Hi, the regional education office is putting a robot car for its secondary schools out to tender, and I'd like us to bid. They want a snap-together robot car that pupils build, program, take apart and build differently next term. This version is driven from a phone and sweeps up a soft foam ball, 70 mm across and about 10 g, with a pair of arms at the front. Count on 500 cars a year. The tender is scored mostly on price, so it has to be cheap, and a school must be able to order any lost piece singly.

The frame has to go together and come apart by hand; a small screwdriver for the wires is all the tools they have. It must carry the Uno-type controller the schools already teach with (68.6 x 53.3 mm, 7 to 12 V in), and the USB cable must go in with the batteries fitted. The plug's grip is 11.5 mm wide and 10.5 mm high. Leave a place on top for trying small circuits. The drive supply should be 6 V, because later lessons add a small hobby servo that runs on that. Use ordinary throwaway batteries, good for 3 hours of running. Somebody will wire one the wrong way round, and nothing may burn when they do.

The finished car goes in a storage box measuring 300 x 180 x 150 mm inside and weighs no more than 500 g. On a classroom floor with fresh batteries it should do at least 0.4 m/s and turn on the spot. It gets bumped at the front with about 5 N, pressed from above with about 30 N when parts are plugged in, and dropped 100 mm onto the floor. The batteries have to stay in.

The designer's answer:

### What a class does to the car

A 100 mm drop stopped in about 5 mm is 100/5 = 20 g. A 105 g battery pack under the deck then pulls down with 0.105 x 9.81 x 20 = 21 N. The 5 N bump and the 30 N press go through joints that pupils must also be able to undo. The foam ball's centre is 35 mm above the floor, so the arms must be walls at that height.

### Main choices

| Question | Taken | Alternative | Why it loses |
|---|---|---|---|
| Joints | sprung prongs in cross holes | screws and nuts | need tools, and small parts get lost |
| Steering | two driven wheels and a ball | steered axle | cannot turn on the spot |
| Gearing | 48:1 | 120:1 | 75 rpm on a 61.6 mm wheel is 0.24 m/s |
| Drive cells | four AA | four C | about 45 g more each: 595 g in all |
| Battery places | under the deck and on the tail | both under the boards | 32 mm of batteries in place of an 11 mm gap: about 154 mm high |
| Making | laser-cut sheet | moulding | 24 profiles need 24 cavities for 500 cars |

### One joint for the whole frame

Every flat piece of the frame is 3.175 mm sheet. Cross holes, 7.64 mm across with 3.3 mm arms, repeat every 17.145 mm, with round holes between them. The deck is 137.16 x 68.58 mm with 15 x 7 holes.

A clip carries a prong pair 7.63 mm across with 0.22 mm barbs. On most clips each leg is 1.835 mm thick, and the slot between the legs runs 2.5 mm into the body. The leg is then 6.1 mm long to the barb and strains 1.5 x 1.835 x 0.215/6.1² = 1.6 % on entry, or up to 4.6 % where the wide shoulder keeps its root from bending. Acetal takes the first many times; the second must be tested, and the barbs lowered if legs tire. Acrylic would crack. So acetal does the springing, and acrylic makes the coloured plates. The barbs' back faces slope, so a firm pull frees them. I estimate 20 N a pair, to be tested.

### Drive

Each wheel has a bought 48:1 gearmotor: 0.078 N m and 1 A stalled at 6 V. Both share the pack, so a stalled motor draws 6/(6 + 0.5 + 1.5) = 0.75 A and gives 0.055 N m. That is 0.055/0.0308 = 1.8 N at each tyre, 3.6 N together. The car weighs 4.1 N, so the tyres slip first on most floors.

Rolling drag is about 0.5 N by estimate, mostly from the caster. That needs 0.008 N m a wheel and slows it from 187 to about 160 rpm, or 0.52 m/s. The car holds 0.4 m/s until drag reaches 1.2 N.

A frame round the gearbox and a tongue on its nose lug hang from the deck 34.3 mm apart. Full stall torque loads each with 78/34.3 = 2.3 N. A drop puts about 41 N on a wheel; 41 x 21.3/34.3 = 25 N of it reaches the tongue and 16 N the frame. The wheel also stands 20.6 mm outboard of both, so the drop tips the frame about the deck's edge, 8.6 mm out; its prongs would need 41 x 20.6/8.6 - 16 = 82 N to stop that. A rib in the frame squeezes the gearbox by 0.25 mm.

### Turning a flat disc into a wheel

The shaft is 5.4 mm with flats 3.6 mm apart. A two-legged key passes through disc, spacer and flange and lies on the flats, so torque reaches the disc through the key. Two sprung leaves in the flange grip the shaft's round sides. The tyre is an O-ring of 48.7 mm bore, stretched 5 % over a 51.3 mm disc, with four clips to keep it from rolling off.

### Nose: caster and ball pocket

Two crossed jaws cage a 15.875 mm steel ball behind a 15.1 mm mouth. It slides on the acetal and needs no bearing.

The front beam stands on edge. Wings splay 30 degrees from it and carry arms that point forward, each one beam high. The walls run from 29 to 46 mm above the floor and meet the ball at its middle. A second beam below them would take bumps up to 26 mm under the thin wing clips, which would twist the wings off. The pocket is 114 mm wide between prong tips and 86 mm deep. Arms one cross shorter would leave 69 mm, less than the ball; wings one cross longer would make the car 187 mm wide.

### Two supplies

Four AA cells feed the motors and servo ports. Their 6 V is below the controller's 7 V minimum, so a 9 V block feeds that. The AA holder fits between the caster beam and the motor lugs. In the planned circuit a MOSFET blocks a reversed pack, and a resettable fuse limits a short circuit; the 9 V lead has a keyed plug, a fuse and a diode. One slide switch cuts both supplies.

The motor driver is a MOSFET bridge, which loses 2 x 0.75² x 0.5 = 0.6 W with both motors stalled.

### Boards above, USB plug between

Controller, motor shield and breadboard stack on a plate that four posts carry 11 mm above the deck. At that height a 10.5 mm plug grip clears a 17 mm thick 9 V block by 1.0 mm, and the thickest, 17.5 mm, by 0.5 mm.

### Pieces

| Pieces | Count | Material | Process |
|---|---|---|---|
| Deck, beams, wheel discs | 10 | acrylic | laser-cut |
| Controller plate, clips, mounts, hub pieces, caster jaws and holder | 42 | acetal | laser-cut; board-clip pegs also engraved |
| Motor shield | 1 | FR4 | etched, drilled, soldered |
| Tyres | 2 | nitrile rubber | bought O-rings |
| Caster ball | 1 | steel | bought |
| Gearmotors, batteries, holder, controller, radio, breadboard | – | – | bought |

The laser gives one thickness and any outline. Depth therefore comes from crossing pieces, and springs are slits in the sheet. Fits of 0.01 to 0.04 mm depend on kerf correction, so the first sheet is a test sheet.

### Wires

All leads are 24 AWG. Motor leads run through the frames' side bays, which take the pull off the solder joints, and end in crimped pins at screw terminals. The AA leads arch over the USB plug's path.

### Building and service

The order is deck, drives, AA pack, caster, wheels, front beam and arms, controller, shield, 9 V block, radio. The controller is clipped to its plate at the bench, so that no force passes through the board. AA cells change from below. The 9 V block comes off with its mount. The AA mount has square barbs, so removing it means lifting off the controller and pinching the prongs.

### Check against the brief

- **Box 300 x 180 x 150 mm:** met, about 255 x 158 x 133 mm.
- **500 g:** met, about 415 g by estimate.
- **0.4 m/s:** met by calculation, 0.52 m/s.
- **Turning on the spot:** met, with the wheels driven opposite ways.
- **Controller, phone control, small circuits:** met in hardware, with the 9 V supply, the Bluetooth radio and the breadboard. The app and program are still to be written.
- **70 mm ball:** met, in a pocket 114 mm wide and 86 mm deep.
- **USB with batteries in:** met with a 17 mm block, by 1.0 mm. The thickest block leaves 0.5 mm, which sheet tolerance can use up, so that is to be tested, and the posts lengthened if it rubs.
- **3 hours:** to be tested. 3 W at 6 V is 0.5 A, so 1.5 Ah from the AA cells; the block's rating gives 0.55/0.1 = 5.5 h, but it delivers less at that current and above the controller's 7 V minimum. If it falls short, the controller needs a step-up converter.
- **6 V servo:** the ports carry the pack's 6 V, or 6 - 1.5 x 0.75 = 4.9 V with both motors stalled; a micro servo starting then is to be tested.
- **Reversed battery:** a reversed pack or block is covered in the planned circuit, whose small parts are not modelled; to be tested. One AA cell put in backwards would be charged by the other three, and could leak or overheat. The holder therefore has ribs beside each plus contact, 6 mm apart and 0.8 mm proud of it: only a cell's pip can pass, and a reversed cell touches nothing there. A sample must be tried with a reversed cell before holders are ordered. The bridge's pins and ratings must be checked before boards are ordered.
- **5 N bump:** met on the front beam between the two L clips, where the worst prong pull, at the beam's lower edge, is 5 x 19.7/13 = 8 N of the estimated 20 N. At an arm's tip the L clips hold: they stand 51 mm apart and bear on the deck 13 mm behind their prongs, which makes (2.5 + 5 x 61/51) x 19.7/13 = 13 N, even at the arm's lower edge. With 17 mm between them and 5 mm behind the prongs, one clip would get 20 N, its prongs 80 N, and the front would snap off; 15 mm behind, they would end in the opening of the next cross. The wing clips' prongs take 5 x 15/5 = 15 N from a bump at the arm's mid-height. At its lower edge, 7 mm under the lower face of these thin clips, they would need 5 x 7/1.6 = 22 N if the sides of the crosses didn't help. That is over 20 N, so a brace must join the beams' lower edges unless the sides are shown to help enough.
- **30 N press:** missed at the drives and at the breadboard's front corners, where the car tips; the posts hold there too. With 30 N on its front corner, 24 mm outside the square of four posts, the two far ones take 30 x 24/36/2 = 10 N each. On the front and rear posts alone, the breadboard's edge would be 23 mm off their line, and the prongs would need 30 x 18/5 = 108 N; so two more stand at the plate's sides, 51 mm apart across the car. On the outer servo port, 30 N puts 15 N on the left wheel, whose frame's prongs would need 15 x 20.6/8.6 - 6 = 30 N; each frame needs a second prong pair, one cross inboard. The breadboard's front corners lie up to 25 mm outside the lines from caster to wheels and 11 mm ahead of the caster, so the car needs a foot under each front corner of the deck.
- **100 mm drop:** to be tested for the batteries; acrylic is brittle, and the AA pack hangs 6.9 mm off the middle of its mount. That tilt would ask 21 x 6.9/1.6 = 91 N of the mount's prongs if its cross didn't help; a spacer against the deck must prop the pack's front end. The drives will probably spring off and have to be pressed back: the motor frames' prongs would need 82 N. Under the 19 g of beams and arms, the L clips' prongs take 7 N each in the deck and 1.86 x 28/5 = 10 N each in the front beam, but the wings may spring off too: each pulls with its arm by 1.35 N, 35 mm ahead of the front beam, and the thin wing clips' prongs would need 1.35 x 35/1.6 = 30 N if the sides of the crosses didn't help. Whether parts may come off must be asked of the buyer; if not, frames and wings need at least the changes above.
- **Single spares:** met for the cut pieces, each a separate outline; bought parts still need a spares list.
- **Hand assembly:** no tools needed for the frame; the push and pull of the sloped barbs are to be tested on the first sheet.
- **Low price:** not costed; that must be done before the bid.

Two more weak spots: the wheels stay on by friction alone, and the 9 V mount's fingers may take a slight set on thick blocks. If trials show either loose, the flange's leaves must be closed or the fingers thinned.

design.py (build123d, millimetres) builds the pieces and their assembly, and ends with product, the parts list, where each made piece names the folder of its shop programs. Its other words: bodies: what moves as one, the first standing still; joins: how the copies of a body hold; joints: a tree, each at 0 in the pose drawn; holds_by: the pair that keeps a setting, or hand, or load; couples: gears, screws, belts and cables; rolls: how it runs on the floor; cables: drawn only; order: each copy with the way it comes from, and how far; show: about six seconds of the product at work; along: threaded on before the wire is fixed; yearly: how many are made in a year; spec: the ratings, loads, sizes and flows of such a product; drives: what moves each axis. Part 1 of 2:

FILE: design.py
"""Snap-together two-wheel robot car with sweeper arms: flat beams and clips, two gearmotors, Uno-type controller and motor shield."""

import math

from build123d import *


# ---- The kit's grid: x runs from nose to tail, the left wheel is at -y
T = 3.175  # every plate, beam and clip
PITCH = 17.145  # cross to cross, and the width of a beam
STEP = PITCH / 2  # cross to round hole
CROSS_SPAN, CROSS_ARM = 7.64, 3.3
ROUND_HOLE = 4.91
CORNER_R = 3.175
NOTCH_W, NOTCH_DEEP = 6.096, 2.54
DECK_COLUMNS, DECK_ROWS = 15, 7

# ---- The prong pair that snaps into a cross
PRONG_W, PRONG_L = 7.63, 5.25
PRONG_ROOT_R = 1.98
SLIM_ROOT_R = 2.25  # slimmer legs where only a thin web lies behind the slot
ROOT_DEEP, ROOT_MEDIUM, ROOT_SHALLOW, ROOT_FLUSH = 4, 2.5, 1.5, 1  # how far the slot runs into the body: the stiffer the body, the deeper
BARB, LEAD_ANGLE = 0.22, 17.5  # the barb's height and its lead-in
TAKE_UP, CATCH = 0.1, 0.4  # its return ramp starts inside the plate and ends past it, so that it grips thin and thick sheet
SQUARE_BARB = 0.3  # on a mount that goes in once
BARB_AT = T + CATCH
PRONG_TAPER = (PRONG_L - BARB_AT) * math.tan(math.radians(LEAD_ANGLE))
SHOULDER_W = 10
GRIP = 0.04  # a snug face that only locates
SLIP = 0.1  # play at each side of a part that slides in
RUNNING = 0.3  # play of what turns in a cut hole

# ---- Clips
H_W = 11
H_LONG, H_SHORT = PITCH - T, STEP - T  # the short one
H_MEDIUM = 11
CLIP_BACK = 5.4  # body of the L clip, behind the shoulder
L_ARM, L_OUTER_R, L_INNER_R = 11.1, 3.5, 5
L_HEEL = 13  # how far behind its prongs the L clip bears on the deck: on the last web before the next cross
V_NOSE = 2.2  # sets how far from its apex the wedge ends: farther at the narrower angle
WING_ANGLE = 30
ARM_ANGLE = 90 - WING_ANGLE
FRONT_CROSSES, WING_CROSSES, ARM_CROSSES = 6, 3, 4

# ---- Wheel
TYRE_FREE, TYRE_BORE, TYRE_CORD = 48.7, 51, 5.3  # ISO 3601 O-ring: its bore as sold, and as drawn, stretched 5 % on the rim
DISC_D, WINDOW_R, SPOKE_W = 51.3, 19.5, 11.5
SPOKE_ANGLE = 36
TYRE_CLIP_SEAT = PITCH + CROSS_SPAN / 2
TYRE_CLIP_BASE, TYRE_CLIP_TIP_R, TYRE_CLIP_LEG = 2.2, 30, 1.6
TYRE_CLIP_CUP, TYRE_CLIP_MOUTH = 5, 4.4  # both squeeze the cord
HUB_D, SPACER_D = 20, 14
HUB_PRESS, HUB_LEAF, HUB_SPAN, HUB_SLIT, HUB_RIM = 0.3, 1.5, 13.5, 1, 1.6  # the flange's two leaves spring apart on the shaft
KEY_NECK_W = 8.3  # fills the disc's slot, which lets the barbs through
KEY_BARB = 0.3
KEY_HEAD_W, KEY_HEAD_H, KEY_EYE = 10.5, 6, (3.2, 2.3)

# ---- Heights
AXLE_Z = TYRE_BORE / 2 + TYRE_CORD
MOTOR_DROP = 18
DECK_UNDER = AXLE_Z + MOTOR_DROP
DECK_TOP = DECK_UNDER + T
BEAM_Z = DECK_UNDER - L_ARM

# ---- TT gearmotor, in its own frame: the shaft is the z axis, the motor lies at -x
BOX_W, BOX_T, BOX_NOSE, BOX_TAIL, BOX_NOSE_R = 22.5, 18.8, 11.3, -26.3, 5
BOX_WALL, BOX_SPLIT = 1.5, 10.9
BOX_MID = BOX_T / 2
NECK_END, NECK_T = -37, 17.2
LUG_X, LUG_W, LUG_T = 14.3, 5.4, 3
BOLT_X, BOLT_PITCH, BOLT_D = -20.5, 17.5, 3
CASE_SCREW_X, CASE_SCREW_PITCH, CASE_SCREW_D, CASE_SCREW_L = -24.1, 17.8, 2, 12
HOOK_X, STRAP_W, STRAP_T = -32.5, 7, 0.7
SHAFT_D, SHAFT_FLATS, SHAFT_OUT, FLAT_L = 5.4, 3.6, 9, 8  # TT motor shaft
AXLE_D, PIN_D, RUN = 2.5, 2, 0.1
MODULE, BACKLASH = 0.5, 0.1
PINION_Z, CROWN_Z = 8, 24  # 3 x 4 x 2 x 2 = 48:1
FAST_PINION_Z, FAST_WHEEL_Z, FAST_SHIFT = 9, 36, 0.4
SLOW_PINION_Z, SLOW_WHEEL_Z = 15, 30
PIN_X = -MODULE * (SLOW_PINION_Z + SLOW_WHEEL_Z) / 2
CAN_D, CAN_FLATS, CAN_WALL, CAN_END, CAP_END, CAP_BOSS_END = 20.2, 15.1, 0.5, -46.3, -50.5, -52.2  # size 130 motor
ROTOR_D, ROTOR_X, ROTOR_L, ROTOR_SHAFT_D, COMMUTATOR_D = 12.8, -36, 9, 2, 3.6
TAB_X, TAB_Y, TAB_Z = -48, 5.5, -0.6

# ---- Motor mounts and hub stack
MOTOR_Y = 3 * STEP
SUPPORT_X, FRAME_X = 3 * STEP, 7 * STEP
AXLE_X = SUPPORT_X + T / 2 + SLIP + BOX_NOSE
FRAME_W, FRAME_BELOW = 30, 15
FRAME_RIB_W, FRAME_PAD_W, FRAME_PRESS = 4, 2, 0.25
SUPPORT_W, SUPPORT_BELOW = 11.5, 7.5
DISC_AT = 30  # along the shaft: the motor clip's barbs, flange, spacer, disc

# ---- Caster
CASTER_X, CASTER_POST_Y = -6 * STEP, PITCH
BALL_D = 15.875
UPPER_BEAM_TOP = DECK_UNDER - H_LONG
LOWER_BEAM_TOP = UPPER_BEAM_TOP - T - H_SHORT
JAW_TOP = LOWER_BEAM_TOP - T
JAW_DROP = JAW_TOP - BALL_D / 2
JAW_W, JAW_MOUTH, JAW_TIP, JAW_TIP_W = 26, 15.1, 5, 2.5
JAW_LAP, HOLDER_D = 4.1, 17

# ---- Batteries
AA_MOUNT_X, AA_X = -2 * STEP, -10.2
AA_L, AA_W, AA_H, AA_WALL, AA_PITCH = 61.5, 58, 15, 1.2, 14.9
AA_DROP, AA_BAR, AA_LEG, AA_HOOK, AA_KNOB = 9, 4.3, 3, 2.3, 4.4
AA_PAD, AA_PAD_H = 0.15, 4.5  # each leg is sprung out by its pad
AA_WINDOW, AA_BACK_SLOT = (3, 8), (24, 1.2)  # in the near end wall; along that end of the back
AA_RIB, AA_RIB_GAP = (2, 1.4, 10), 6  # beside each plus contact and 0.8 proud of it, so that only a cell's pip reaches it
CELL_D, CELL_BAY, CELL_L, CELL_PIP = 14.3, 14.6, 50.3, 1.2  # IEC LR6
CELL_Z = -AA_WALL - CELL_D / 2
BLOCK_X, BLOCK_END_Y = 6 * STEP, -21
BLOCK_W, BLOCK_T, BLOCK_L, BLOCK_STUDS = 26.5, 17, 46.2, 12.7  # IEC 6LR61, of usual thickness; blocks are 15.5 to 17.5
BLOCK_RIM, BLOCK_SUNK = 1, 0.3  # the rolled rim round the terminal plate
CRADLE_H, CRADLE_BAR, CRADLE_SIDE = 27.5, 3.2, 1.3
FINGER_GAP, FINGER_ROOT, FINGER_T, FINGER_TIP_T, FINGER_TIP = 14.8, 18.6, 1.8, 1.3, (0.6, 2)  # free heights over the bar, thicknesses, and the pad's ends from the middle
FINGER_FOOT, FINGER_SLIT = 8, 1.3  # a slit in each side lengthens its finger's spring
SNAP_T, SNAP_NECK_X = 6, 5

# ---- Controller (Arduino Uno R3 outline, holes and headers), in its own frame: USB at x = 0, power header at y = 0
BOARD_T = 1.6
UNO_OUTLINE = [(0, 0), (66.04, 0), (66.04, 2.54), (68.58, 5.08), (68.58, 37.85), (66.04, 40.39), (66.04, 51.82), (64.52, 53.34), (0, 53.34)]
UNO_HOLES = [(13.97, 2.54, 270), (15.24, 50.8, 90), (66.04, 7.62, 0), (66.04, 35.56, 0)]  # x, y, way to the nearest edge
UNO_HOLE_D, UNO_HOLE_EDGE = 3.2, 2.54
PIN_PITCH, PIN_W, PIN_OUT, PIN_BAR, SOCKET_H, SOCKET_W = 2.54, 0.64, 6, 2.5, 8.5, 2.5
UNO_ROWS = [(36.83, 2.54, 8), (57.15, 2.54, 6), (54.61, 50.8, 8), (30.23, 50.8, 10)]  # middle and count: power, analog, D0-7, D8-13
USB_AT, USB_SIZE, USB_H, USB_Z = (1.7, 38.1), (16, 12), 10.9, 5.7  # USB-B socket; a plug's grip is 11.5 wide and 10.5 high
JACK_Y, JACK_Z, JACK_H = 7.6, 6.5, 11  # 5.5 x 2.1 barrel jack; the shield's tail rests on it
RESET_AT = (6.5, 49.3)
UNO_X, UNO_Y = 13.7, 25.4
PLATE_X, PLATE_L, PLATE_W, PLATE_R, PLATE_WINDOW, PLATE_STEP = -3 * STEP, 64.6, 63.6, 8, 39, 6.4
PLATE_UNDER = DECK_TOP + H_MEDIUM
SEAT_H, POST_W, POST_H, POST_HOOK, POST_LEAD = 5, 2.3, 11.5, 1.7, 0.6
HOOK_GAP = 1.8  # takes a board of 1.6 +/-0.16
PEG_W, PEG_TIP, PEG_H, PEG_RELIEF = 1, 0.4, 0.7, 0.6
PEG_THINNED = 0.3  # engraved off one face, so that the peg's corners clear the round hole
UNO_Z = PLATE_UNDER + T + SEAT_H

# ---- Motor shield, in the controller's frame
SHIELD_Z = UNO_Z + BOARD_T + SOCKET_H + PIN_BAR
SHIELD_L, SHIELD_W, SHIELD_CORNER, SHIELD_MID = 82, 60, 2, (35.7, 26.7)
SOCKET_ROWS = [(x, y + math.copysign(PIN_PITCH, y - SHIELD_MID[1]), n) for x, y, n in UNO_ROWS]
TAIL = 2.6  # of the soldered leads; none stands over the USB socket or the jack
RADIO_SOCKET = (74.9, 5.8, 90)
TERMINALS = [(3, 48.8, -90), (3, 25.4, -90), (19, 0.9, 0)]  # left motor, right motor, AA pack
TERMINAL_PITCH, TERMINAL_FRONT, TERMINAL_BACK, TERMINAL_H, TERMINAL_WIRE_Z, TERMINAL_SCREW = 5, 4, 3.6, 10, 3.3, 2.5
SWITCH_AT, SWITCH_SIZE, SWITCH_PIN_PITCH, SWITCH_TRAVEL, KNOB = (4.9, 0.4, 0), (12.7, 6.6, 7), 4.7, 4, (4, 4, 6)
JUMPER_HEADERS, JUMPER_WAYS = [(32.5, 8.5, 90), (13.5, 24.4, 90)], (2, 3)  # motor supply, servo supply
SERVO_HEADERS = [(13.5, 33.4, 90), (13.5, 44.7, 90)]
POWER_SOCKET, PH_PITCH, PH_PIN, PH_SOCKET, PH_PLUG, PH_IN = (-4.5, 16.8), 2, 0.5, (6, 7.9, 5.5), (6.85, 5.8, 3.6), 4.85  # JST PH, under the shield, for the 9 V lead
DRIVER_AT, DRIVER_ROWS = (22.7, 27.9), 7.62
CAPACITORS, CAPACITOR_PITCH = [(41.3, 9.1), (50, 9.1)], 3.5
PIN_DRILL, TERMINAL_DRILL, SWITCH_DRILL, LEAD_DRILL = 1, 1.3, 1.6, 0.8
BREAD_AT, BREAD_L, BREAD_W, BREAD_H, BREAD_PAD = (52.9, 31), 46.5, 34.4, 9.5, 0.8
RADIO_W, RADIO_H, RADIO_T, RADIO_OFFSET = 15.6, 33, 1.2, 4.9
MODULE_W, MODULE_H, MODULE_T, MODULE_PROUD = 13, 27, 0.8, 6.8
CRIMP_L = 12
WIRE_D, LEAD_OFF = 1.4, 0.8  # a twin lead's cores lie this far from its middle

UP = (Align.CENTER, Align.CENTER, Align.MIN)
DOWN = (Align.CENTER, Align.CENTER, Align.MAX)
ABOVE, BELOW = (Align.CENTER, Align.MIN), (Align.CENTER, Align.MAX)
SIDES = (-1, 1)
SHEET = Plane.XY.offset(-T / 2)  # underside of a flat piece


def polar(radius, degrees):
    return radius * math.cos(math.radians(degrees)), radius * math.sin(math.radians(degrees))


def mirrored(half):
    """A closed outline from its right half."""
    return [*half, *[(-x, y) for x, y in reversed(half) if x]]


def spot(x, y, turn=0):
    return Location((x, y, 0), (0, 0, turn))


def cut_crosses(*places, span=CROSS_SPAN, arm=CROSS_ARM):
    tip, side = span / 2, arm / 2
    with Locations(*places):
        Polygon(*mirrored([(side, -tip), (side, -side), (tip, -side), (tip, side), (side, side), (side, tip)]), align=None, mode=Mode.SUBTRACT)


def cut_rounds(*places):
    with Locations(*places):
        Circle(ROUND_HOLE / 2, mode=Mode.SUBTRACT)


def add_prongs(*places, root=ROOT_MEDIUM, root_r=PRONG_ROOT_R, square=False):
    """A barbed prong pair on the shoulder at each place, pointing along the place's +y. Its return ramps draw the shoulder onto the plate, and a firm pull frees it.
    Square barbs let go only when the tips are pinched."""
    edge, barb = PRONG_W / 2, SQUARE_BARB if square else BARB
    with Locations(*places):
        Polygon(*mirrored([(edge, 0), (edge, BARB_AT if square else T - TAKE_UP), (edge + barb, BARB_AT), (edge + barb - PRONG_TAPER, PRONG_L)]), align=None)
        with Locations((0, PRONG_L - root)):
            SlotOverall(2 * PRONG_L, 2 * root_r, rotation=90, mode=Mode.SUBTRACT)


# ---- Plates and beams: flat in x and y, half a thickness to each side of z = 0


def make_deck():
    grid = [(i - DECK_COLUMNS // 2, j - DECK_ROWS // 2) for i in range(DECK_COLUMNS) for j in range(DECK_ROWS)]
    with BuildPart() as deck:
        with BuildSketch(SHEET):
            RectangleRounded((DECK_COLUMNS + 1) * STEP, (DECK_ROWS + 1) * STEP, CORNER_R)
            cut_crosses(*[(i * STEP, j * STEP) for i, j in grid if (i + j) % 2 == 0])
            cut_rounds(*[(i * STEP, j * STEP) for i, j in grid if (i + j) % 2])
        extrude(amount=T)
    return deck.part


def beam(crosses):
    with BuildPart() as bar:
        with BuildSketch(SHEET):
            RectangleRounded(crosses * PITCH, PITCH, CORNER_R)
            with GridLocations(crosses * PITCH, 0, 2, 1):
                Rectangle(2 * NOTCH_DEEP, NOTCH_W, mode=Mode.SUBTRACT)
            cut_crosses(*GridLocations(PITCH, 0, crosses, 1).local_locations)
            cut_rounds(*GridLocations(PITCH, 0, crosses - 1, 1).local_locations)
        extrude(amount=T)
    return bar.part


def make_front_beam():
    return beam(FRONT_CROSSES)


def make_arm_beam():
    return beam(ARM_CROSSES)


def make_green_beam():
    return beam(WING_CROSSES)


def make_wheel_disc():
    with BuildPart() as disc:
        with BuildSketch(SHEET):
            Circle(DISC_D / 2)
            Circle(WINDOW_R, mode=Mode.SUBTRACT)
            Rectangle(2 * WINDOW_R + T, SPOKE_W)
            Rectangle(SPOKE_W, 2 * WINDOW_R + T)
            cut_crosses((0, 0), *PolarLocations(PITCH, 4).local_locations)
            cut_rounds(*PolarLocations(STEP, 4).local_locations)
            Rectangle(KEY_NECK_W + GRIP, CROSS_ARM, mode=Mode.SUBTRACT)
        extrude(amount=T)
    return disc.part


def make_controller_plate():
    nose, side = -PLATE_L / 2, PLATE_W / 2
    with BuildPart() as plate:
        with BuildSketch(SHEET) as outline:
            Polygon((-nose, -side), (-nose, side), (nose, side), (nose, -13), (nose + PLATE_STEP, -21), (nose + PLATE_STEP, -side), align=None)
            fillet(outline.vertices(), PLATE_R - 0.5)
            RectangleRounded(PLATE_WINDOW, PLATE_WINDOW, 1, mode=Mode.SUBTRACT)
            cut_crosses(*PolarLocations(3 * STEP, 4).local_locations)
            cut_rounds(*GridLocations(PITCH, 3 * PITCH, 2, 2).local_locations)
            with Locations(*[spot(UNO_X - x - PLATE_X, UNO_Y - y, way) * Pos(0, PEG_THINNED / 2) for x, y, way in UNO_HOLES]):
                Rectangle(CROSS_SPAN, CROSS_ARM, mode=Mode.SUBTRACT)  # for the board clips
        extrude(amount=T)
    return plate.part


# ---- Clips


def h_clip(length, root, root_r=PRONG_ROOT_R):
    """Holds two plates parallel, one on y = 0 and one on y = length."""
    with BuildPart() as clip:
        with BuildSketch(SHEET):
            RectangleRounded(SHOULDER_W, length, 0.5, align=ABOVE)
            add_prongs(spot(0, length), spot(0, 0, 180), root=root, root_r=root_r)
        extrude(amount=T)
    return clip.part


def make_long_h_clip():
    return h_clip(H_LONG, ROOT_MEDIUM)


def make_medium_h_clip():
    return h_clip(H_MEDIUM, ROOT_MEDIUM)


def make_short_h_clip():
    return h_clip(H_SHORT, ROOT_SHALLOW, SLIM_ROOT_R)


def make_l_clip():
    """A right angle: the deck lies on y = 0, the front beam on x = 0."""
    end, heel = L_ARM + SHOULDER_W / 2, L_ARM + L_HEEL
    with BuildPart() as clip:
        with BuildSketch(SHEET) as elbow:
            Polygon((0, 0), (0, -end), (CLIP_BACK, -end), (CLIP_BACK, -CLIP_BACK), (heel, -CLIP_BACK), (heel, 0), align=None)
            fillet(elbow.vertices().sort_by_distance((0, 0, 0))[0], L_OUTER_R)
            fillet(elbow.vertices().sort_by_distance((CLIP_BACK, -CLIP_BACK, 0))[0], L_INNER_R)
            fillet([elbow.vertices().sort_by_distance(tip)[0] for tip in ((heel, -CLIP_BACK, 0), (CLIP_BACK, -end, 0))], 1)
            add_prongs(spot(L_ARM, 0), spot(0, -L_ARM, 90))
        extrude(amount=T)
    return clip.part


def v_clip(angle, root, root_r=PRONG_ROOT_R):
    """A wedge between two beams whose faces meet at the origin: one along +x, the other at the angle."""
    reach, nose = STEP + SHOULDER_W / 2, V_NOSE * 60 / angle - 1
    with BuildPart() as clip:
        with BuildSketch(SHEET):
            with BuildLine():
                Polyline(polar(reach, angle), polar(nose, angle), (nose, 0), (reach, 0))
                ThreePointArc((reach, 0), polar(reach, angle / 2), polar(reach, angle))
            make_face()
            add_prongs(spot(STEP, 0, 180), spot(*polar(STEP, angle), angle), root=root, root_r=root_r)
        extrude(amount=T)
    return clip.part


def make_wing_v_clip():
    return v_clip(WING_ANGLE, ROOT_FLUSH, SLIM_ROOT_R)


def make_arm_v_clip():
    return v_clip(ARM_ANGLE, ROOT_MEDIUM)


def make_board_clip():
    """Stands in the controller plate. It is swung onto the board: the hook goes over the edge at +x, and the peg into the mounting hole."""
    edge, lip, hook = UNO_HOLE_EDGE + SLIP, SEAT_H + HOOK_GAP, UNO_HOLE_EDGE - POST_HOOK
    with BuildPart() as clip:
        with BuildSketch(SHEET):
            RectangleRounded(H_W, SEAT_H, 0.5, align=ABOVE)
            Polygon((edge, SEAT_H), (edge + POST_W, SEAT_H), (edge + POST_W, POST_H), (edge + 0.4, POST_H), (hook, lip + 1.4), (hook, lip + POST_LEAD), (hook + POST_LEAD, lip), (edge, lip), align=None)
            Polygon(*mirrored([(PEG_W / 2, SEAT_H), (PEG_TIP / 2, SEAT_H + PEG_H)]), align=None)
            with Locations((edge, SEAT_H)):
                Rectangle(edge - PEG_W / 2, PEG_RELIEF, align=(Align.MAX, Align.MAX), mode=Mode.SUBTRACT)  # the board's edge dips in here
            add_prongs(spot(0, 0, 180), root=ROOT_SHALLOW)
        extrude(amount=T)
        with BuildSketch(SHEET.offset(T)):
            with Locations((0, SEAT_H)):
                Rectangle(PEG_W, PEG_H, align=ABOVE)
        extrude(amount=-PEG_THINNED, mode=Mode.SUBTRACT)
    return clip.part


def make_tyre_clip():
    """A U through the spoke's cross; y runs out from the axle, and the legs cup the O-ring."""
    seat, ring, mouth = TYRE_CLIP_SEAT, (TYRE_BORE + TYRE_CORD) / 2, TYRE_CLIP_MOUTH / 2
    base, half = seat - TYRE_CLIP_BASE, TYRE_CORD / 2 + TYRE_CLIP_LEG
    with BuildPart() as clip:
        with BuildSketch(SHEET) as u:
            Polygon(*mirrored([(half - 0.3, base), (half, ring - 2), (half, TYRE_CLIP_TIP_R)]), align=None)
            fillet(u.vertices().group_by(Axis.Y)[0] + u.vertices().group_by(Axis.Y)[-1], 1)
            Polygon(*mirrored([(CROSS_ARM / 2, seat), (CROSS_ARM / 2, seat + 0.5), (mouth, seat + 1.2), (mouth, TYRE_CLIP_TIP_R)]), align=None, mode=Mode.SUBTRACT)
            with Locations((0, ring)):
                Circle(TYRE_CLIP_CUP / 2, mode=Mode.SUBTRACT)
        extrude(amount=T)
    return clip.part


# ---- Drive mounts and hub


def make_motor_frame():
    """Hangs from the deck at y = 0. A rib on the lower bar springs the gearbox against two pads at the ends of the upper one, clear of the prongs' root.
    The side bays pass its strap hooks and hold its leads."""
    bar, seat, crest, end = BOX_W / 2 + SLIP, BOX_W / 2, BOX_W / 2 - FRAME_PRESS, (BOX_T - GRIP) / 2
    with BuildPart() as frame:
        with BuildSketch(SHEET):
            RectangleRounded(FRAME_W, MOTOR_DROP + FRAME_BELOW, CORNER_R, align=BELOW)
            cut_crosses((0, -MOTOR_DROP), span=2 * bar, arm=BOX_T - GRIP)
            with Locations(spot(0, -MOTOR_DROP, 180)):
                Polygon(*mirrored([(FRAME_RIB_W / 2, crest), (FRAME_RIB_W, bar)]), align=None)
            with Locations((0, -MOTOR_DROP)):
                for side in SIDES:
                    pad = [(end - FRAME_PAD_W, seat), (end, seat), (end, bar), (end - 2 * FRAME_PAD_W, bar)]
                    Polygon(*[(side * x, y) for x, y in pad[::side]], align=None)
            add_prongs(spot(0, 0), root=ROOT_DEEP)
        extrude(amount=T)
    return frame.part


def make_motor_support():
    """Hangs from the deck at y = 0 and takes the gearbox's nose lug."""
    with BuildPart() as support:
        with BuildSketch(SHEET) as tongue:
            Rectangle(SUPPORT_W, MOTOR_DROP + SUPPORT_BELOW, align=BELOW)
            fillet(tongue.vertices().group_by(Axis.Y)[0], 5)
            cut_crosses((0, -MOTOR_DROP), span=LUG_W + 2 * SLIP, arm=LUG_T + 2 * SLIP)
            add_prongs(spot(0, 0), root=ROOT_DEEP)
        extrude(amount=T)
    return support.part


def make_flange_spacer():
    """The wheel's pilot: it sits on the shaft's end and backs the disc; its slot lets the motor clip's barbs through."""
    with BuildPart() as spacer:
        with BuildSketch(SHEET):
            Circle(SPACER_D / 2)
            Circle((SHAFT_D + RUN) / 2, mode=Mode.SUBTRACT)
            Rectangle(KEY_NECK_W + GRIP, CROSS_ARM, mode=Mode.SUBTRACT)
        extrude(amount=T)
    return spacer.part


def make_flange():
    """Two leaves, drawn into the TT shaft, grip its round sides over the sheet's whole thickness; two tongues keep the motor clip's legs on the flats."""
    grip = SHAFT_D - HUB_PRESS
    with BuildPart() as flange:
        with BuildSketch(SHEET):
            Circle(HUB_D / 2)
            Rectangle(CROSS_SPAN, grip, mode=Mode.SUBTRACT)
            with GridLocations(0, grip - HUB_SLIT, 1, 2):
                SlotOverall(HUB_SPAN, HUB_SLIT, mode=Mode.SUBTRACT)  # a slit along the inside of each leaf
            with BuildSketch(mode=Mode.SUBTRACT) as windows:  # and a window behind it
                Circle(HUB_D / 2 - HUB_RIM)
                Rectangle(HUB_D, grip + 2 * HUB_LEAF, mode=Mode.SUBTRACT)
                fillet(windows.vertices(), 0.7)
        extrude(amount=T)
    return flange.part


def make_motor_clip():
    """The wheel's key: its head bears on the disc at y = 0, its barbs catch behind spacer and flange, and the shaft's flats between its legs drive and lock it."""
    gap, edge, stack, tip = (SHAFT_FLATS - GRIP) / 2, PRONG_W / 2, 3 * T, 2 * T + PRONG_L
    with BuildPart() as clip:
        with BuildSketch(SHEET) as head:
            Rectangle(KEY_HEAD_W, KEY_HEAD_H, align=ABOVE)
            fillet(head.vertices().group_by(Axis.Y)[-1], 4.8)
            with Locations((0, KEY_HEAD_H / 2)):
                SlotOverall(*KEY_EYE, rotation=90, mode=Mode.SUBTRACT)
            for side in SIDES:
                leg = [(gap, 0), (gap, 1 - tip), (gap + 0.25, -tip), (edge + KEY_BARB - PRONG_TAPER, -tip), (edge + KEY_BARB, -stack - 2 * KEY_BARB), (edge, -stack), (edge, -T), (KEY_NECK_W / 2, 0.5 - T), (KEY_NECK_W / 2, 0)]
                Polygon(*[(side * x, y) for x, y in leg[::side]], align=None)
        extrude(amount=T)
    return clip.part


def make_tyre():
    with BuildPart() as tyre:
        Torus((TYRE_BORE + TYRE_CORD) / 2, TYRE_CORD / 2)
    return tyre.part


# ---- Caster


def jaw(snaps):
    """Two fingers round the ball under y = 0. The jaw that snaps into the beam is lapped from above, the other from the ball's side."""
    half, tip = JAW_W / 2, -JAW_DROP - JAW_TIP
    with BuildPart() as fingers:
        with BuildSketch(SHEET) as outline:
            with BuildLine():
                Polyline((half, 2 - JAW_DROP), (half, -T), (-half, -T), (-half, 2 - JAW_DROP))
                for side in SIDES:
                    TangentArc((side * half, 2 - JAW_DROP), (side * (JAW_MOUTH / 2 + JAW_TIP_W), tip), tangent=(0, -1))
                Line((-JAW_MOUTH / 2 - JAW_TIP_W, tip), (JAW_MOUTH / 2 + JAW_TIP_W, tip))
            make_face()
            fillet(outline.vertices().group_by(Axis.Y)[-1], CORNER_R)
            Rectangle(H_W, T, align=BELOW)
            with Locations((0, -JAW_DROP)):
                Circle((BALL_D + RUNNING) / 2, mode=Mode.SUBTRACT)
                Polygon(*mirrored([(JAW_MOUTH / 2 + 0.6, -JAW_TIP), (JAW_MOUTH / 2, 1.5 - JAW_TIP), (JAW_MOUTH / 2, 0)]), align=None, mode=Mode.SUBTRACT)
            if snaps:
                add_prongs(spot(0, 0), root=ROOT_FLUSH)
            with Locations((0, -JAW_LAP)):
                Rectangle(CROSS_ARM, STEP, align=ABOVE if snaps else BELOW, mode=Mode.SUBTRACT)
        extrude(amount=T)
    return fingers.part


def make_caster_snap_jaw():
    return jaw(True)


def make_caster_cross_jaw():
    return jaw(False)


def make_caster_holder():
    with BuildPart() as holder:
        with BuildSketch(SHEET):
            Circle(HOLDER_D / 2)
            cut_crosses((0, 0), span=H_W + 2 * SLIP)
        extrude(amount=T)
    return holder.part


def make_ball():
    with BuildPart() as ball:
        Sphere(BALL_D / 2)
    return ball.part


# ---- Battery mounts and batteries


def make_aa_mount():
    """Hangs from the deck at y = 0 on square barbs, which the pack can't jerk out; its legs hook under the holder's ends, and their pads are drawn into the walls that they squeeze."""
    inner, pad, bar = AA_W / 2 + SLIP, AA_W / 2 - AA_PAD, AA_BAR - AA_DROP
    outer, hook = inner + AA_LEG, -AA_DROP - AA_H
    with BuildPart() as mount:
        with BuildSketch(SHEET) as yoke:
            Polygon(*mirrored([(inner, -AA_DROP), (inner, -AA_DROP - 1), (pad, -AA_DROP - 2), (pad, -AA_DROP - AA_PAD_H), (inner, -AA_DROP - AA_PAD_H - 1), (inner, hook), (inner - AA_HOOK, hook), (inner - AA_HOOK, hook - AA_KNOB), (outer, hook - AA_KNOB), (outer, bar), (H_W, bar), (H_W / 2, 0)]), align=None)
            fillet(yoke.vertices().group_by(Axis.Y)[0] + [v for v in yoke.vertices() if abs(v.X) > inner + 1 and v.Y > -AA_DROP], 2.2)
            add_prongs(spot(0, 0), root=ROOT_DEEP, square=True)
        extrude(amount=T)
    return mount.part


def make_block_mount():
    """Stands on the deck at y = 0. Its two spring fingers are drawn as cut: the 9 V block lifts them by 0.7 to 2.7, and they press it down with 1.1 to 4.3 N each.
    To change the block, the mount is pulled out of the deck with it."""
    half, roof = BLOCK_W / 2 + SLIP, CRADLE_H - CRADLE_BAR
    pad, root, foot = (CRADLE_BAR + height for height in (FINGER_GAP, FINGER_ROOT, FINGER_FOOT))
    back, side = half + FINGER_T, half + FINGER_T + FINGER_SLIT
    with BuildPart() as mount:
        with BuildSketch(SHEET):
            RectangleRounded(2 * (side + CRADLE_SIDE), CRADLE_H, CORNER_R, align=ABOVE)
            with BuildSketch(mode=Mode.SUBTRACT) as window:
                finger = [(FINGER_TIP[1], pad), (FINGER_TIP[0], pad), (FINGER_TIP[0], pad + FINGER_TIP_T), (FINGER_TIP[1], pad + FINGER_TIP_T), (back, root + FINGER_T + 0.5)]
                Polygon(*mirrored([(half, CRADLE_BAR), (half, root), *finger, (back, foot), (side, foot), (side, roof)]), align=None)
                for height, radius in ((root, 1), (root + FINGER_T + 0.5, 2), (foot, 0.6), (roof, 1.5)):
                    fillet(window.vertices().filter_by_position(Axis.Y, height - 0.01, height + 0.01), radius)
            add_prongs(spot(0, 0, 180), root=ROOT_FLUSH, root_r=SLIM_ROOT_R)
        extrude(amount=T)
    return mount.part


CELLS = [((k - 1.5) * AA_PITCH, 1 if k % 2 else -1) for k in range(4)]  # x, and the way its plus points along y
RIVETS = [(x, side) for x, _ in CELLS for side in SIDES if (x, side) != (CELLS[2][0], -1)]  # that plate hangs on its link
CONTACT_Y, CONTACT_T = AA_W / 2 - AA_WALL, 0.4
CELL_TIP = CONTACT_Y - CONTACT_T - 0.6
AA_TAGS = [(x, CONTACT_Y - CONTACT_T / 2, -0.1) for x in (CELLS[0][0], CELLS[-1][0])]  # minus, plus


def make_aa_holder():
    """Open side down, its back on z = 0, the cells along y."""
    with BuildPart() as tray:
        Box(AA_L, AA_W, AA_H, align=DOWN)
        fillet(tray.edges().filter_by(Axis.Y).group_by(Axis.Z)[0], 4)
        fillet(tray.edges().filter_by(Axis.Y).group_by(Axis.Z)[-1], 0.8)
        with BuildSketch(Plane.XZ):  # troughs, whose lips close round the cells
            with Locations(*[(x, CELL_Z) for x, _ in CELLS]):
                Circle(CELL_BAY / 2)
                Rectangle(CELL_D - 0.8, AA_H, align=BELOW)
            with Locations((0, CELL_Z - 3)):
                Rectangle(3 * AA_PITCH, AA_H, align=BELOW)
        extrude(amount=CONTACT_Y, both=True, mode=Mode.SUBTRACT)
        with Locations(*[(0, side * (CONTACT_Y - 9), CELL_Z + 4) for side in SIDES]):
            Box(3 * AA_PITCH, 18, AA_H, align=DOWN, mode=Mode.SUBTRACT)
        with Locations(*[(0, side * (CONTACT_Y - 4), CELL_Z + 1) for side in SIDES]):
            Box(AA_L, 4, AA_H, align=DOWN, mode=Mode.SUBTRACT)  # slits let the side walls give
        with Locations(*[Location((x, side * AA_W / 2, CELL_Z), (90, 0, 0)) for x, side in RIVETS]):
            Cylinder(3.6, 1.2, mode=Mode.SUBTRACT)  # recesses for the rivets
            Cylinder(1.2, 2 * AA_WALL, mode=Mode.SUBTRACT)
        with BuildSketch(Plane.XZ.offset(AA_W / 2)):
            with Locations((0, CELL_Z + 1.5)):
                RectangleRounded(*AA_WINDOW, 1)
        extrude(amount=-AA_WALL - 1, mode=Mode.SUBTRACT)
        with Locations(*[(side * AA_PITCH, AA_BACK_SLOT[1] / 2 - CONTACT_Y) for side in SIDES]):
            Box(*AA_BACK_SLOT, AA_H / 2, mode=Mode.SUBTRACT)  # the links go in here
        with Locations(*AA_TAGS):
            Box(2, CONTACT_T, 6, mode=Mode.SUBTRACT)
        with Locations(*[(x + side * (AA_RIB_GAP + AA_RIB[0]) / 2, plus * (CONTACT_Y - CONTACT_T - AA_RIB[1] / 2), CELL_Z + 7) for x, plus in CELLS for side in SIDES]):
            Box(*AA_RIB, align=DOWN)  # ribs that keep a reversed cell off the plus contact
    return tray.part


def make_aa_spring():
    """A conical coil, drawn 0.3 into the cell that it presses."""
    fitted = CONTACT_Y - CONTACT_T + CELL_TIP - CELL_L - 0.3
    wire, turns, steps = 0.6, 3, 24
    with BuildPart() as spring:
        with BuildLine() as coil:
            Spline(*[(*polar(4 - 1.4 * k / steps, 360 * turns * k / steps), wire / 2 + fitted * k / steps) for k in range(steps + 1)])
        with BuildSketch(Plane(coil.line @ 0, z_dir=coil.line % 0)):
            RegularPolygon(wire / 2, 8)  # round wire
        sweep(is_frenet=True)
    return spring.part


def make_aa_contacts():
    """Plates, rivets, links and two solder tags."""
    with BuildPart() as contacts:
        for x, plus in CELLS:
            for side in SIDES:
                with Locations(Location((x, side * CONTACT_Y, CELL_Z), (90 * side, 0, 0))):
                    Cylinder(4.6, CONTACT_T, align=UP)
                    if (x, side) in RIVETS:
                        Cylinder(1.2, AA_WALL - 0.6, align=DOWN)
                        with Locations((0, 0, 0.6 - AA_WALL)):
                            Cylinder(2.2, 0.5, align=DOWN)
                            Cylinder(0.8, 0.5, align=DOWN, mode=Mode.SUBTRACT)
                            with PolarLocations(2, 6):
                                Box(1.2, 0.5, 0.5, align=DOWN, mode=Mode.SUBTRACT)  # split into a star
                    if side == plus:
                        Cylinder(2, CONTACT_T + 0.6, align=UP)
        with Locations(*[(x, side * (CONTACT_Y - CONTACT_T / 2), CELL_Z) for x, side in ((-AA_PITCH, -1), (0, 1), (AA_PITCH, -1))]):
            Box(AA_PITCH / 2, CONTACT_T, 2)
        with Locations(*AA_TAGS):
            Box(2, CONTACT_T, 6, align=DOWN)
    return contacts.part


def make_cell():
    with BuildPart() as cell:
        Cylinder(CELL_D / 2, CELL_L - CELL_PIP, align=UP)
        chamfer(cell.edges().filter_by(GeomType.CIRCLE), 0.45)
        Cylinder(2.55, CELL_L, align=UP)
    return cell.part


def make_block_battery():
    """Its terminal face is z = 0."""
    with BuildPart() as battery:
        Box(BLOCK_W, BLOCK_T, BLOCK_L, align=DOWN)
        fillet(battery.edges().filter_by(Axis.Z), 2.5)
        fillet(battery.edges().group_by(Axis.Z)[0] + battery.edges().group_by(Axis.Z)[-1], 0.8)
        with BuildSketch():
            RectangleRounded(BLOCK_W - 2 * BLOCK_RIM, BLOCK_T - 2 * BLOCK_RIM, 2.5 - BLOCK_RIM)
        extrude(amount=-BLOCK_SUNK, mode=Mode.SUBTRACT)
        for side, d in zip(SIDES, (8, 5.8)):
            with Locations((side * BLOCK_STUDS / 2, 0, -BLOCK_SUNK)):
                Cylinder(d / 2, 2.3 + BLOCK_SUNK, align=UP)
    return battery.part


def make_battery_snap():
    with BuildPart() as snap:
        with BuildSketch():
            RectangleRounded(BLOCK_W - 0.5, 14.5, 6)
        extrude(amount=SNAP_T)
        fillet(snap.edges().group_by(Axis.Z)[-1], 2.2)
        with BuildSketch(Plane.XY.offset(1.2)):
            Polygon((SNAP_NECK_X - 7, 6), (SNAP_NECK_X + 4, 4), (SNAP_NECK_X + 2.5, 10), (SNAP_NECK_X - 2.5, 10), align=None)  # where the leads leave
        extrude(amount=2.6)
        with Locations(Location((SNAP_NECK_X, 0, SNAP_T - 0.8), (90, 0, 0))):
            Cylinder(WIRE_D, 10)  # the leads raise a ridge in the soft cover
        for side, d in zip(SIDES, (8, 5.8)):
            with Locations((side * BLOCK_STUDS / 2, 0)):
                Cylinder((d - GRIP) / 2, 2.4, align=UP, mode=Mode.SUBTRACT)
    return snap.part


def make_power_socket():
    """JST PH, side entry: its mouth is x = 0, and it hangs from the board at z = 0."""
    with BuildPart() as socket:
        Box(*PH_SOCKET, align=(Align.MIN, Align.CENTER, Align.MAX))
        with Locations((0, 0, -PH_SOCKET[2] / 2)):
            Box(2 * PH_IN, PH_PLUG[1] + SLIP, PH_PLUG[2] + SLIP, mode=Mode.SUBTRACT)
            Box(2 * PH_IN, PH_PITCH + SLIP, PH_SOCKET[2], align=DOWN, mode=Mode.SUBTRACT)  # keyway
            with Locations(*[(PH_IN, side * PH_PITCH / 2) for side in SIDES]):
                Box(3.4, PH_PIN, PH_PIN, align=(Align.MAX, Align.CENTER, Align.CENTER))
    return socket.part


def make_power_plug():
    """JST PHR-2, in its socket's frame."""
    nose = (Align.MAX, Align.CENTER, Align.CENTER)
    with BuildPart() as plug:
        with Locations((PH_IN, 0, -PH_SOCKET[2] / 2)):
            Box(*PH_PLUG, align=nose)
            Box(PH_PLUG[0], PH_PITCH, PH_PLUG[2] / 2 + 0.9, align=(Align.MAX, Align.CENTER, Align.MAX))  # key
            with GridLocations(0, PH_PITCH, 1, 2):
                Box(4, PH_PIN - GRIP, PH_PIN - GRIP, align=nose, mode=Mode.SUBTRACT)
    return plug.part


# ---- Gearmotor


def add_gear(teeth, first=0, shift=0, addendum=1):
    """An involute outline with a tooth centred at the angle first."""
    pitch_r = MODULE * teeth / 2
    base_r, root_r, tip_r = pitch_r * math.cos(math.radians(20)), pitch_r + MODULE * (shift - 1.25), pitch_r + MODULE * (shift + addendum)
    thick = MODULE * (math.pi / 2 + 2 * shift * math.tan(math.radians(20))) - BACKLASH

    def half_angle(r):
        pressure = math.acos(min(base_r / r, 1))
        return math.degrees(thick / (2 * pitch_r) + math.tan(math.radians(20)) - math.radians(20) - math.tan(pressure) + pressure)

    flank = [root_r + (tip_r - root_r) * part for part in (0, 0.35, 0.7, 1)]
    tooth = [(r, -half_angle(r)) for r in flank] + [(r, half_angle(r)) for r in reversed(flank)]
    Polygon(*[polar(r, first + 360 * k / teeth + a) for k in range(teeth) for r, a in tooth], align=None)


def add_flatted(d, flats):
    """The motor's section, across x."""
    Circle(d / 2)
    Rectangle(d, flats, mode=Mode.INTERSECT)


def across(x):
    return Plane((x, 0, BOX_MID), x_dir=(0, 1, 0), z_dir=(1, 0, 0))


def make_gearbox_case():
    """Two moulded shells, screwed together; drawn as one piece"""
    with BuildPart() as case:
        with BuildSketch() as outline:
            with Locations((BOX_TAIL, 0)):
                Rectangle(BOX_NOSE - BOX_TAIL, BOX_W, align=(Align.MIN, Align.CENTER))
            fillet(outline.vertices().group_by(Axis.X)[-1], BOX_NOSE_R)
        extrude(amount=BOX_T)
        with BuildSketch(across(BOX_TAIL)):
            add_flatted(BOX_W - 0.2, NECK_T)
            with BuildSketch(mode=Mode.SUBTRACT):
                add_flatted(CAN_D, CAN_FLATS)
        extrude(amount=NECK_END - BOX_TAIL)
        with Locations(*[(HOOK_X, 0, BOX_MID + side * (NECK_T + 1.4) / 2) for side in SIDES]):
            Box(2, 3, 1.4)  # hooks for the strap
        with BuildSketch(Plane.XY.offset(BOX_MID)):
            SlotCenterPoint((BOX_NOSE, 0), (LUG_X, 0), LUG_W)
            with Locations((LUG_X, 0)):
                Circle(1.4, mode=Mode.SUBTRACT)
        extrude(amount=LUG_T / 2, both=True)
        with BuildSketch(Plane.XY.offset(BOX_WALL)):  # room for the gears
            with Locations((BOX_NOSE - 1.2, 0)):
                RectangleRounded(28.4, BOX_W - 2.4, BOX_NOSE_R - 1.2, align=(Align.MAX, Align.CENTER))
            with Locations((BOX_TAIL + BOX_WALL, 0)):
                Rectangle(10, 11.6, align=(Align.MIN, Align.CENTER))
        extrude(amount=BOX_T - 2 * BOX_WALL, mode=Mode.SUBTRACT)
        with Locations(across(BOX_TAIL)):
            Cylinder(3.1, BOX_WALL, align=UP, mode=Mode.SUBTRACT)  # centres the motor
        with Locations((0, 0, BOX_MID)):
            Cylinder((SHAFT_D + RUN) / 2, BOX_T, align=UP, mode=Mode.SUBTRACT)  # plain bearings of the output shaft
            Cylinder((AXLE_D + RUN) / 2, BOX_T - 1.2, mode=Mode.SUBTRACT)
            with Locations((PIN_X, 0)):
                Cylinder(PIN_D / 2, BOX_T - 1.2, mode=Mode.SUBTRACT)
            with Locations(*[(BOLT_X, side * BOLT_PITCH / 2) for side in SIDES]):
                Cylinder(BOLT_D / 2, BOX_T, mode=Mode.SUBTRACT)
        with Locations(*[(CASE_SCREW_X, side * CASE_SCREW_PITCH / 2, BOX_T) for side in SIDES]):
            CounterBoreHole(CASE_SCREW_D / 2, 1.7, 2, CASE_SCREW_L + 3)
        with Locations((0, 0, BOX_SPLIT)):
            Box(4 * BOX_W, 2 * BOX_W, 0.05, align=UP, mode=Mode.SUBTRACT)  # the seam
    return case.part


def make_gearbox_screws():
    with BuildPart() as screws:
        with Locations(*[(CASE_SCREW_X, side * CASE_SCREW_PITCH / 2, BOX_T - 2) for side in SIDES]):
            Cylinder(CASE_SCREW_D / 2, CASE_SCREW_L, align=DOWN)
            Cylinder(1.6, 1.4, align=UP)
            with Locations((0, 0, 1.4)):
                Box(2, 0.5, 1.6, mode=Mode.SUBTRACT)
                Box(0.5, 2, 1.6, mode=Mode.SUBTRACT)
    return screws.part


def make_gear_pin():
    with BuildPart() as pin:
        with Locations((PIN_X, 0, BOX_MID)):
            Cylinder(PIN_D / 2, BOX_T - 1.2)
    return pin.part


def make_output_shaft():
    """Steel axle with the last wheel below and the flatted stub above."""
    end = BOX_T + SHAFT_OUT
    with BuildPart() as shaft:
        with Locations((0, 0, 0.7)):
            Cylinder(AXLE_D / 2, 16, align=UP)
        with BuildSketch(Plane.XY.offset(BOX_WALL + RUN)):
            add_gear(SLOW_WHEEL_Z)
        extrude(amount=2.3)
        with Locations((0, 0, 15.9)):
            Cylinder(3.5, 1.3, align=UP)  # thrust collar
            Cylinder(SHAFT_D / 2, end - 15.9, align=UP)
        chamfer(shaft.edges().group_by(Axis.Z)[-1], 0.3)
        with Locations(*[(side * (SHAFT_FLATS + SHAFT_D) / 2, 0, end) for side in SIDES]):
            Box(SHAFT_D, SHAFT_D, FLAT_L, align=DOWN, mode=Mode.SUBTRACT)
    return shaft.part


def make_third_gear():
    """Turns on the pin; its pinion drives the output wheel."""
    with BuildPart() as gear:
        with BuildSketch(Plane.XY.offset(BOX_WALL + RUN)):
            add_gear(SLOW_PINION_Z, 180)
        extrude(amount=2.7)
        with BuildSketch(Plane.XY.offset(4.3)):
            add_gear(SLOW_WHEEL_Z, 180 / SLOW_WHEEL_Z)
        extrude(amount=2.1)
        with Locations((0, 0, 6.4)):
            Cylinder(1.8, 5.6, align=UP)  # carries the crown gear
        Cylinder((PIN_D + RUN) / 2, BOX_T, align=UP, mode=Mode.SUBTRACT)
    return gear.part


def make_second_gear():
    """Turns on the output axle."""
    with BuildPart() as gear:
        with BuildSketch(Plane.XY.offset(4)):
            add_gear(SLOW_PINION_Z, 180)
        extrude(amount=2.7)
        with Locations((0, 0, 6.7)):
            Cylinder(2.8, 6.8, align=UP)
        with BuildSketch(Plane.XY.offset(13.5)):
            add_gear(FAST_WHEEL_Z, 180, -FAST_SHIFT)
        extrude(amount=2.3)
        Cylinder((AXLE_D + RUN) / 2, BOX_T, align=UP, mode=Mode.SUBTRACT)
    return gear.part


def make_crown_gear():
    """Turns on the pin and takes the drive through 90 degrees."""
    web, rim = 12.1, MODULE * CROWN_Z / 2 + 0.9
    with BuildPart() as tooth:
        with BuildSketch(Plane.YZ.offset(rim - 1.2)):
            Polygon(*mirrored([(0.1, web - 1), (0.5, web)]), align=None)
        extrude(amount=1.1)
    with BuildPart() as gear:
        with Locations((0, 0, web)):
            Cylinder(rim, 1.1, align=UP)
            Cylinder(1.6, BOX_T - BOX_WALL - RUN - web, align=UP)
        with PolarLocations(0, CROWN_Z, 180 / CROWN_Z):
            add(tooth.part)
        with BuildSketch(Plane.XY.offset(web + 1.1)):
            add_gear(FAST_PINION_Z, 180, FAST_SHIFT, 0.75)
        extrude(amount=3)
        Cylinder((PIN_D + RUN) / 2, BOX_T, align=UP, mode=Mode.SUBTRACT)
    return gear.part


def make_motor_pinion():
    with BuildPart() as pinion:
        with BuildSketch(across(PIN_X - 5)):
            add_gear(PINION_Z, 90)
            Circle(ROTOR_SHAFT_D / 2, mode=Mode.SUBTRACT)
        extrude(amount=-4)
    return pinion.part


def make_rotor():
    """Shaft and three-pole stack."""
    with BuildPart() as rotor:
        with BuildSketch(across(ROTOR_X)):
            Circle(ROTOR_D / 2)
            Circle(ROTOR_D / 2 - 1, mode=Mode.SUBTRACT)
            with PolarLocations(ROTOR_D / 2, 3, 60):
                Rectangle(4, 1.8, mode=Mode.SUBTRACT)
            with PolarLocations(0, 3):
                Rectangle(ROTOR_D / 2 - 0.5, 1.8, align=(Align.MIN, Align.CENTER))
            Circle(1.9)
        extrude(amount=ROTOR_L / 2, both=True)
        with Locations(across(PIN_X - 5)):
            Cylinder(ROTOR_SHAFT_D / 2, 38, align=DOWN)
    return rotor.part


def make_windings():
    """Three coils and the commutator."""
    with BuildPart() as copper:
        with Locations(across(ROTOR_X)):
            with PolarLocations(3.5, 3):
                Box(2.8, 4.2, ROTOR_L + 2.6)
                Box(2.8, 1.8, ROTOR_L, mode=Mode.SUBTRACT)
        with Locations(across(CAP_END + 1.1)):
            Cylinder(COMMUTATOR_D / 2, 6, align=UP)
            Cylinder(ROTOR_SHAFT_D / 2, 6, align=UP, mode=Mode.SUBTRACT)
    return copper.part


def make_motor_can():
    with BuildPart() as can:
        with BuildSketch(across(BOX_TAIL)):
            add_flatted(CAN_D, CAN_FLATS)
        extrude(amount=CAN_END - BOX_TAIL)
        with BuildSketch(across(BOX_TAIL - CAN_WALL)):
            add_flatted(CAN_D - 2 * CAN_WALL, CAN_FLATS - 2 * CAN_WALL)
        extrude(amount=CAN_END - BOX_TAIL, mode=Mode.SUBTRACT)
        with Locations(across(BOX_TAIL)):
            Cylinder(3.05, BOX_WALL, align=UP)  # holds the front bush
            Cylinder((ROTOR_SHAFT_D + RUN) / 2, 4 * BOX_WALL, mode=Mode.SUBTRACT)
    return can.part


def make_magnets():
    with BuildPart() as magnets:
        with BuildSketch(across(ROTOR_X)):
            add_flatted(CAN_D - 2 * CAN_WALL, CAN_FLATS - 3)
            Circle(ROTOR_D / 2 + 0.4, mode=Mode.SUBTRACT)
        extrude(amount=6, both=True)
    return magnets.part


def make_brushes():
    """Two leaves on the commutator, each ending in a solder tab."""
    touch, leaf = COMMUTATOR_D / 2, 0.25
    path = [(TAB_Y, TAB_Z - BOX_MID), (TAB_Y, -5), (touch, -1.5), (touch, 1.5)]
    with BuildPart() as brushes:
        with BuildSketch(across(TAB_X)):
            Polygon(*[(y + leaf, z) for y, z in path], *reversed(path), align=None)
            mirror(about=Plane.YZ)
        extrude(amount=1, both=True)
    return brushes.part

def make_brush_cap():
    with BuildPart() as cap:
        with BuildSketch(across(CAN_END)):
            add_flatted(CAN_D, CAN_FLATS)
        extrude(amount=CAP_END - CAN_END)
        with BuildSketch(across(CAN_END)):
            add_flatted(CAN_D - 2.4, CAN_FLATS - 2.4)
        extrude(amount=CAP_END - CAN_END + 1, mode=Mode.SUBTRACT)
        with Locations(across(CAP_END)):
            Cylinder(5, CAP_END - CAP_BOSS_END, align=DOWN)  # holds the rear bush
            Cylinder((ROTOR_SHAFT_D + RUN) / 2, 6, mode=Mode.SUBTRACT)
        add(make_brushes(), mode=Mode.SUBTRACT)
    return cap.part


def make_motor_strap():
    start = HOOK_X + 3.5
    with BuildPart() as strap:
        for grow, mode in ((STRAP_T, Mode.ADD), (0, Mode.SUBTRACT)):
            with BuildSketch(Plane.XZ) as band:
                with Locations((start, BOX_MID)):
                    Rectangle(start - CAP_BOSS_END + grow, NECK_T + 2 * grow, align=(Align.MAX, Align.CENTER))
                fillet(band.vertices().group_by(Axis.X)[0], 3 + grow)
            extrude(amount=STRAP_W / 2, both=True, mode=mode)
        with Locations((HOOK_X, 0, BOX_MID)):
            Box(2, 3.2, 2 * BOX_T, mode=Mode.SUBTRACT)
        with Locations(across(CAP_BOSS_END)):
            Cylinder(2, 4, mode=Mode.SUBTRACT)
    return strap.part


# ---- Controller, a bought board


def row(count, rows=1, pitch=PIN_PITCH):
    return GridLocations(pitch, pitch, count, rows).local_locations


def pins_of(rows):
    return [spot(x, y) * pin for x, y, count in rows for pin in row(count)]


def cut_pin_ways(places, top):
    """A socket's ways: a wide mouth, then contacts that pinch a 0.64 square pin."""
    with Locations(*[Pos(0, 0, top) * place for place in places]):
        Box(1.2, 1.2, 0.8, align=DOWN, mode=Mode.SUBTRACT)
        Box(PIN_W - GRIP, PIN_W - GRIP, PIN_OUT + 0.5, align=DOWN, mode=Mode.SUBTRACT)


ICSP = spot(64.9, 27.9, 90)


def make_controller_board():
    with BuildPart() as board:
        with BuildSketch():
            Polygon(*UNO_OUTLINE, align=None)
            with Locations(*[hole[:2] for hole in UNO_HOLES]):
                Circle(UNO_HOLE_D / 2, mode=Mode.SUBTRACT)
        extrude(amount=BOARD_T)
    return board.part


def make_controller_sockets():
    with BuildPart() as sockets:
        for x, y, count in UNO_ROWS:
            with Locations((x, y, BOARD_T)):
                Box(count * PIN_PITCH + 0.4, SOCKET_W, SOCKET_H, align=UP)
        cut_pin_ways(pins_of(UNO_ROWS), BOARD_T + SOCKET_H)
        with Locations(*[Pos(0, 0, BOARD_T) * ICSP * pin for pin in row(3, 2)]):
            Box(2.3, 2.3, PIN_BAR, align=UP)
    return sockets.part


def make_controller_chips():
    """Processor in its socket, USB bridge, regulator and the 5.5 x 2.1 barrel jack."""
    with BuildPart() as chips:
        for x, y, z, size in ((46.4, 16.4, 0, (35.6, 10, 4.2)), (46.4, 16.4, 4.2, (34.6, 6.6, 3.6)), (20, 34.5, 0, (5, 5, 1)), (7.5, 17.5, 0, (3.5, 6.5, 1.6)), (5.1, JACK_Y, 0, (13.8, 9, JACK_H))):
            with Locations((x, y, BOARD_T + z)):
                Box(*size, align=UP)
        with Locations(Location((-1.8, JACK_Y, BOARD_T + JACK_Z), (0, 90, 0))):
            Cylinder(3.15, 9.5, align=UP, mode=Mode.SUBTRACT)
            Cylinder(1, 9.5, align=UP)
    return chips.part


def make_controller_metal():
    """USB-B socket, crystal, capacitors, reset switch, programming pins and solder tails."""
    with BuildPart() as metal:
        with Locations((*USB_AT, BOARD_T)):
            Box(*USB_SIZE, USB_H, align=UP)
            with Locations(*[(3, side * USB_SIZE[1] / 2, USB_Z - 1) for side in SIDES]):
                Box(2, 1, 2.4, mode=Mode.SUBTRACT)  # latch windows
                with Locations((2, 0, 1)):
                    Box(0.3, 0.4, USB_H - 1, mode=Mode.SUBTRACT)  # seam of the rear cover
        with BuildSketch(Plane.YZ.offset(USB_AT[0] - USB_SIZE[0] / 2)):
            with Locations((USB_AT[1], BOARD_T + USB_Z)):
                Polygon(*mirrored([(4.22, -3.89), (4.22, 2.4), (2.8, 3.89)]), align=None)
                Rectangle(5.6, 3.2, mode=Mode.SUBTRACT)
        extrude(amount=9, mode=Mode.SUBTRACT)
        with BuildSketch(Plane.XY.offset(BOARD_T)):
            with Locations((19, 26.5)):
                SlotOverall(11, 4.5)
        extrude(amount=3.5)
        with Locations((18, 9, BOARD_T), (25, 9, BOARD_T)):
            Cylinder(3.1, 5.5, align=UP)
        with Locations((*RESET_AT, BOARD_T)):
            Box(6, 6, 2.5, align=UP)
        add(make_controller_button(), mode=Mode.SUBTRACT)
        with Locations(*[Pos(0, 0, BOARD_T + PIN_BAR) * ICSP * pin for pin in row(3, 2)]):
            Box(PIN_W, PIN_W, PIN_OUT, align=UP)
        with Locations(*pins_of(UNO_ROWS)):
            Cone(0.25, 0.7, 1.4, align=DOWN)
    return metal.part


def make_controller_button():
    with BuildPart() as button:
        with Locations((*RESET_AT, BOARD_T + 1.4)):
            Cylinder(2.3, 0.6, align=UP)  # captive under the switch's cover
            Cylinder(1.7, 2.9, align=UP)
    return button.part


def make_controller_led():
    with BuildPart() as led:
        with Locations((59, 37.5, BOARD_T)):
            Box(3, 1.6, 1.1, align=UP)
    return led.part


# ---- Motor shield and what stands on it: each part has its seat on z = 0


def shield_holes():
    """Each drill size with its places."""
    small = pins_of(UNO_ROWS + SOCKET_ROWS) + [spot(*RADIO_SOCKET) * pin for pin in row(6)]
    small += [spot(*at) * pin for at, ways in zip(JUMPER_HEADERS, JUMPER_WAYS) for pin in row(ways)] + [spot(*at) * pin for at in SERVO_HEADERS for pin in row(3, 2)]
    leads = [spot(*DRIVER_AT) * pin for pin in GridLocations(DRIVER_ROWS, PIN_PITCH, 2, 8).local_locations]
    leads += [spot(*at) * pin for at in CAPACITORS for pin in row(2, pitch=CAPACITOR_PITCH)]
    return {PIN_DRILL: small, LEAD_DRILL: leads, SWITCH_DRILL: [spot(*SWITCH_AT) * pin for pin in row(3, pitch=SWITCH_PIN_PITCH)],
            TERMINAL_DRILL: [spot(*at) * pin for at in TERMINALS for pin in row(2, pitch=TERMINAL_PITCH)]}


def make_shield():
    holes = shield_holes()
    with BuildPart() as board:
        with BuildSketch() as outline:
            with Locations(SHIELD_MID):
                Rectangle(SHIELD_L, SHIELD_W)
            chamfer(outline.vertices(), SHIELD_CORNER)
            for drill, places in holes.items():
                with Locations(*places):
                    Circle(drill / 2, mode=Mode.SUBTRACT)
        extrude(amount=BOARD_T)
    return board.part


def make_socket(count):
    pins = row(count)
    with BuildPart() as socket:
        Box(count * PIN_PITCH + 0.4, SOCKET_W, SOCKET_H, align=UP)
        cut_pin_ways(pins, SOCKET_H)
        with Locations(*pins):
            Box(0.6, 0.4, TAIL, align=DOWN)
    return socket.part


def make_stacking_header(count):
    """Under the shield, pins down."""
    pins = row(count)
    with BuildPart() as header:
        Box(count * PIN_PITCH, SOCKET_W, PIN_BAR, align=DOWN)
        with Locations(*[Pos(0, 0, TAIL) * pin for pin in pins]):
            Box(PIN_W, PIN_W, TAIL + PIN_BAR + PIN_OUT, align=DOWN)
    return header.part


def make_header_bar(count, rows):
    pins = row(count, rows)
    with BuildPart() as bar:
        Box(count * PIN_PITCH, rows * PIN_PITCH, PIN_BAR, align=UP)
        with Locations(*pins):
            Box(PIN_W - GRIP, PIN_W - GRIP, PIN_BAR, align=UP, mode=Mode.SUBTRACT)
    return bar.part


def make_header_pins(count, rows):
    places = row(count, rows)
    with BuildPart() as pins:
        with Locations(*[Pos(0, 0, -TAIL) * place for place in places]):
            Box(PIN_W, PIN_W, TAIL + PIN_BAR + PIN_OUT, align=UP)
    return pins.part


def make_jumper():
    """A shunt with a ribbed handle."""
    pins = row(2)
    with BuildPart() as jumper:
        Box(5, 2.4, PIN_OUT, align=UP)
        with BuildSketch(Plane.XZ):
            with Locations((0, PIN_OUT)):
                Rectangle(4.6, 7.5, align=ABOVE)
                with Locations((0, 1.8)):
                    SlotOverall(2.6, 1.3, rotation=90, mode=Mode.SUBTRACT)
        extrude(amount=0.45, both=True)
        with Locations(*[(0, 0, PIN_OUT + 3.9 + 1.1 * k) for k in range(4)]):
            Box(5, 1.4, 0.6)
        with Locations(*pins):
            Box(PIN_W - GRIP, PIN_W - GRIP, PIN_OUT, align=UP, mode=Mode.SUBTRACT)
    return jumper.part
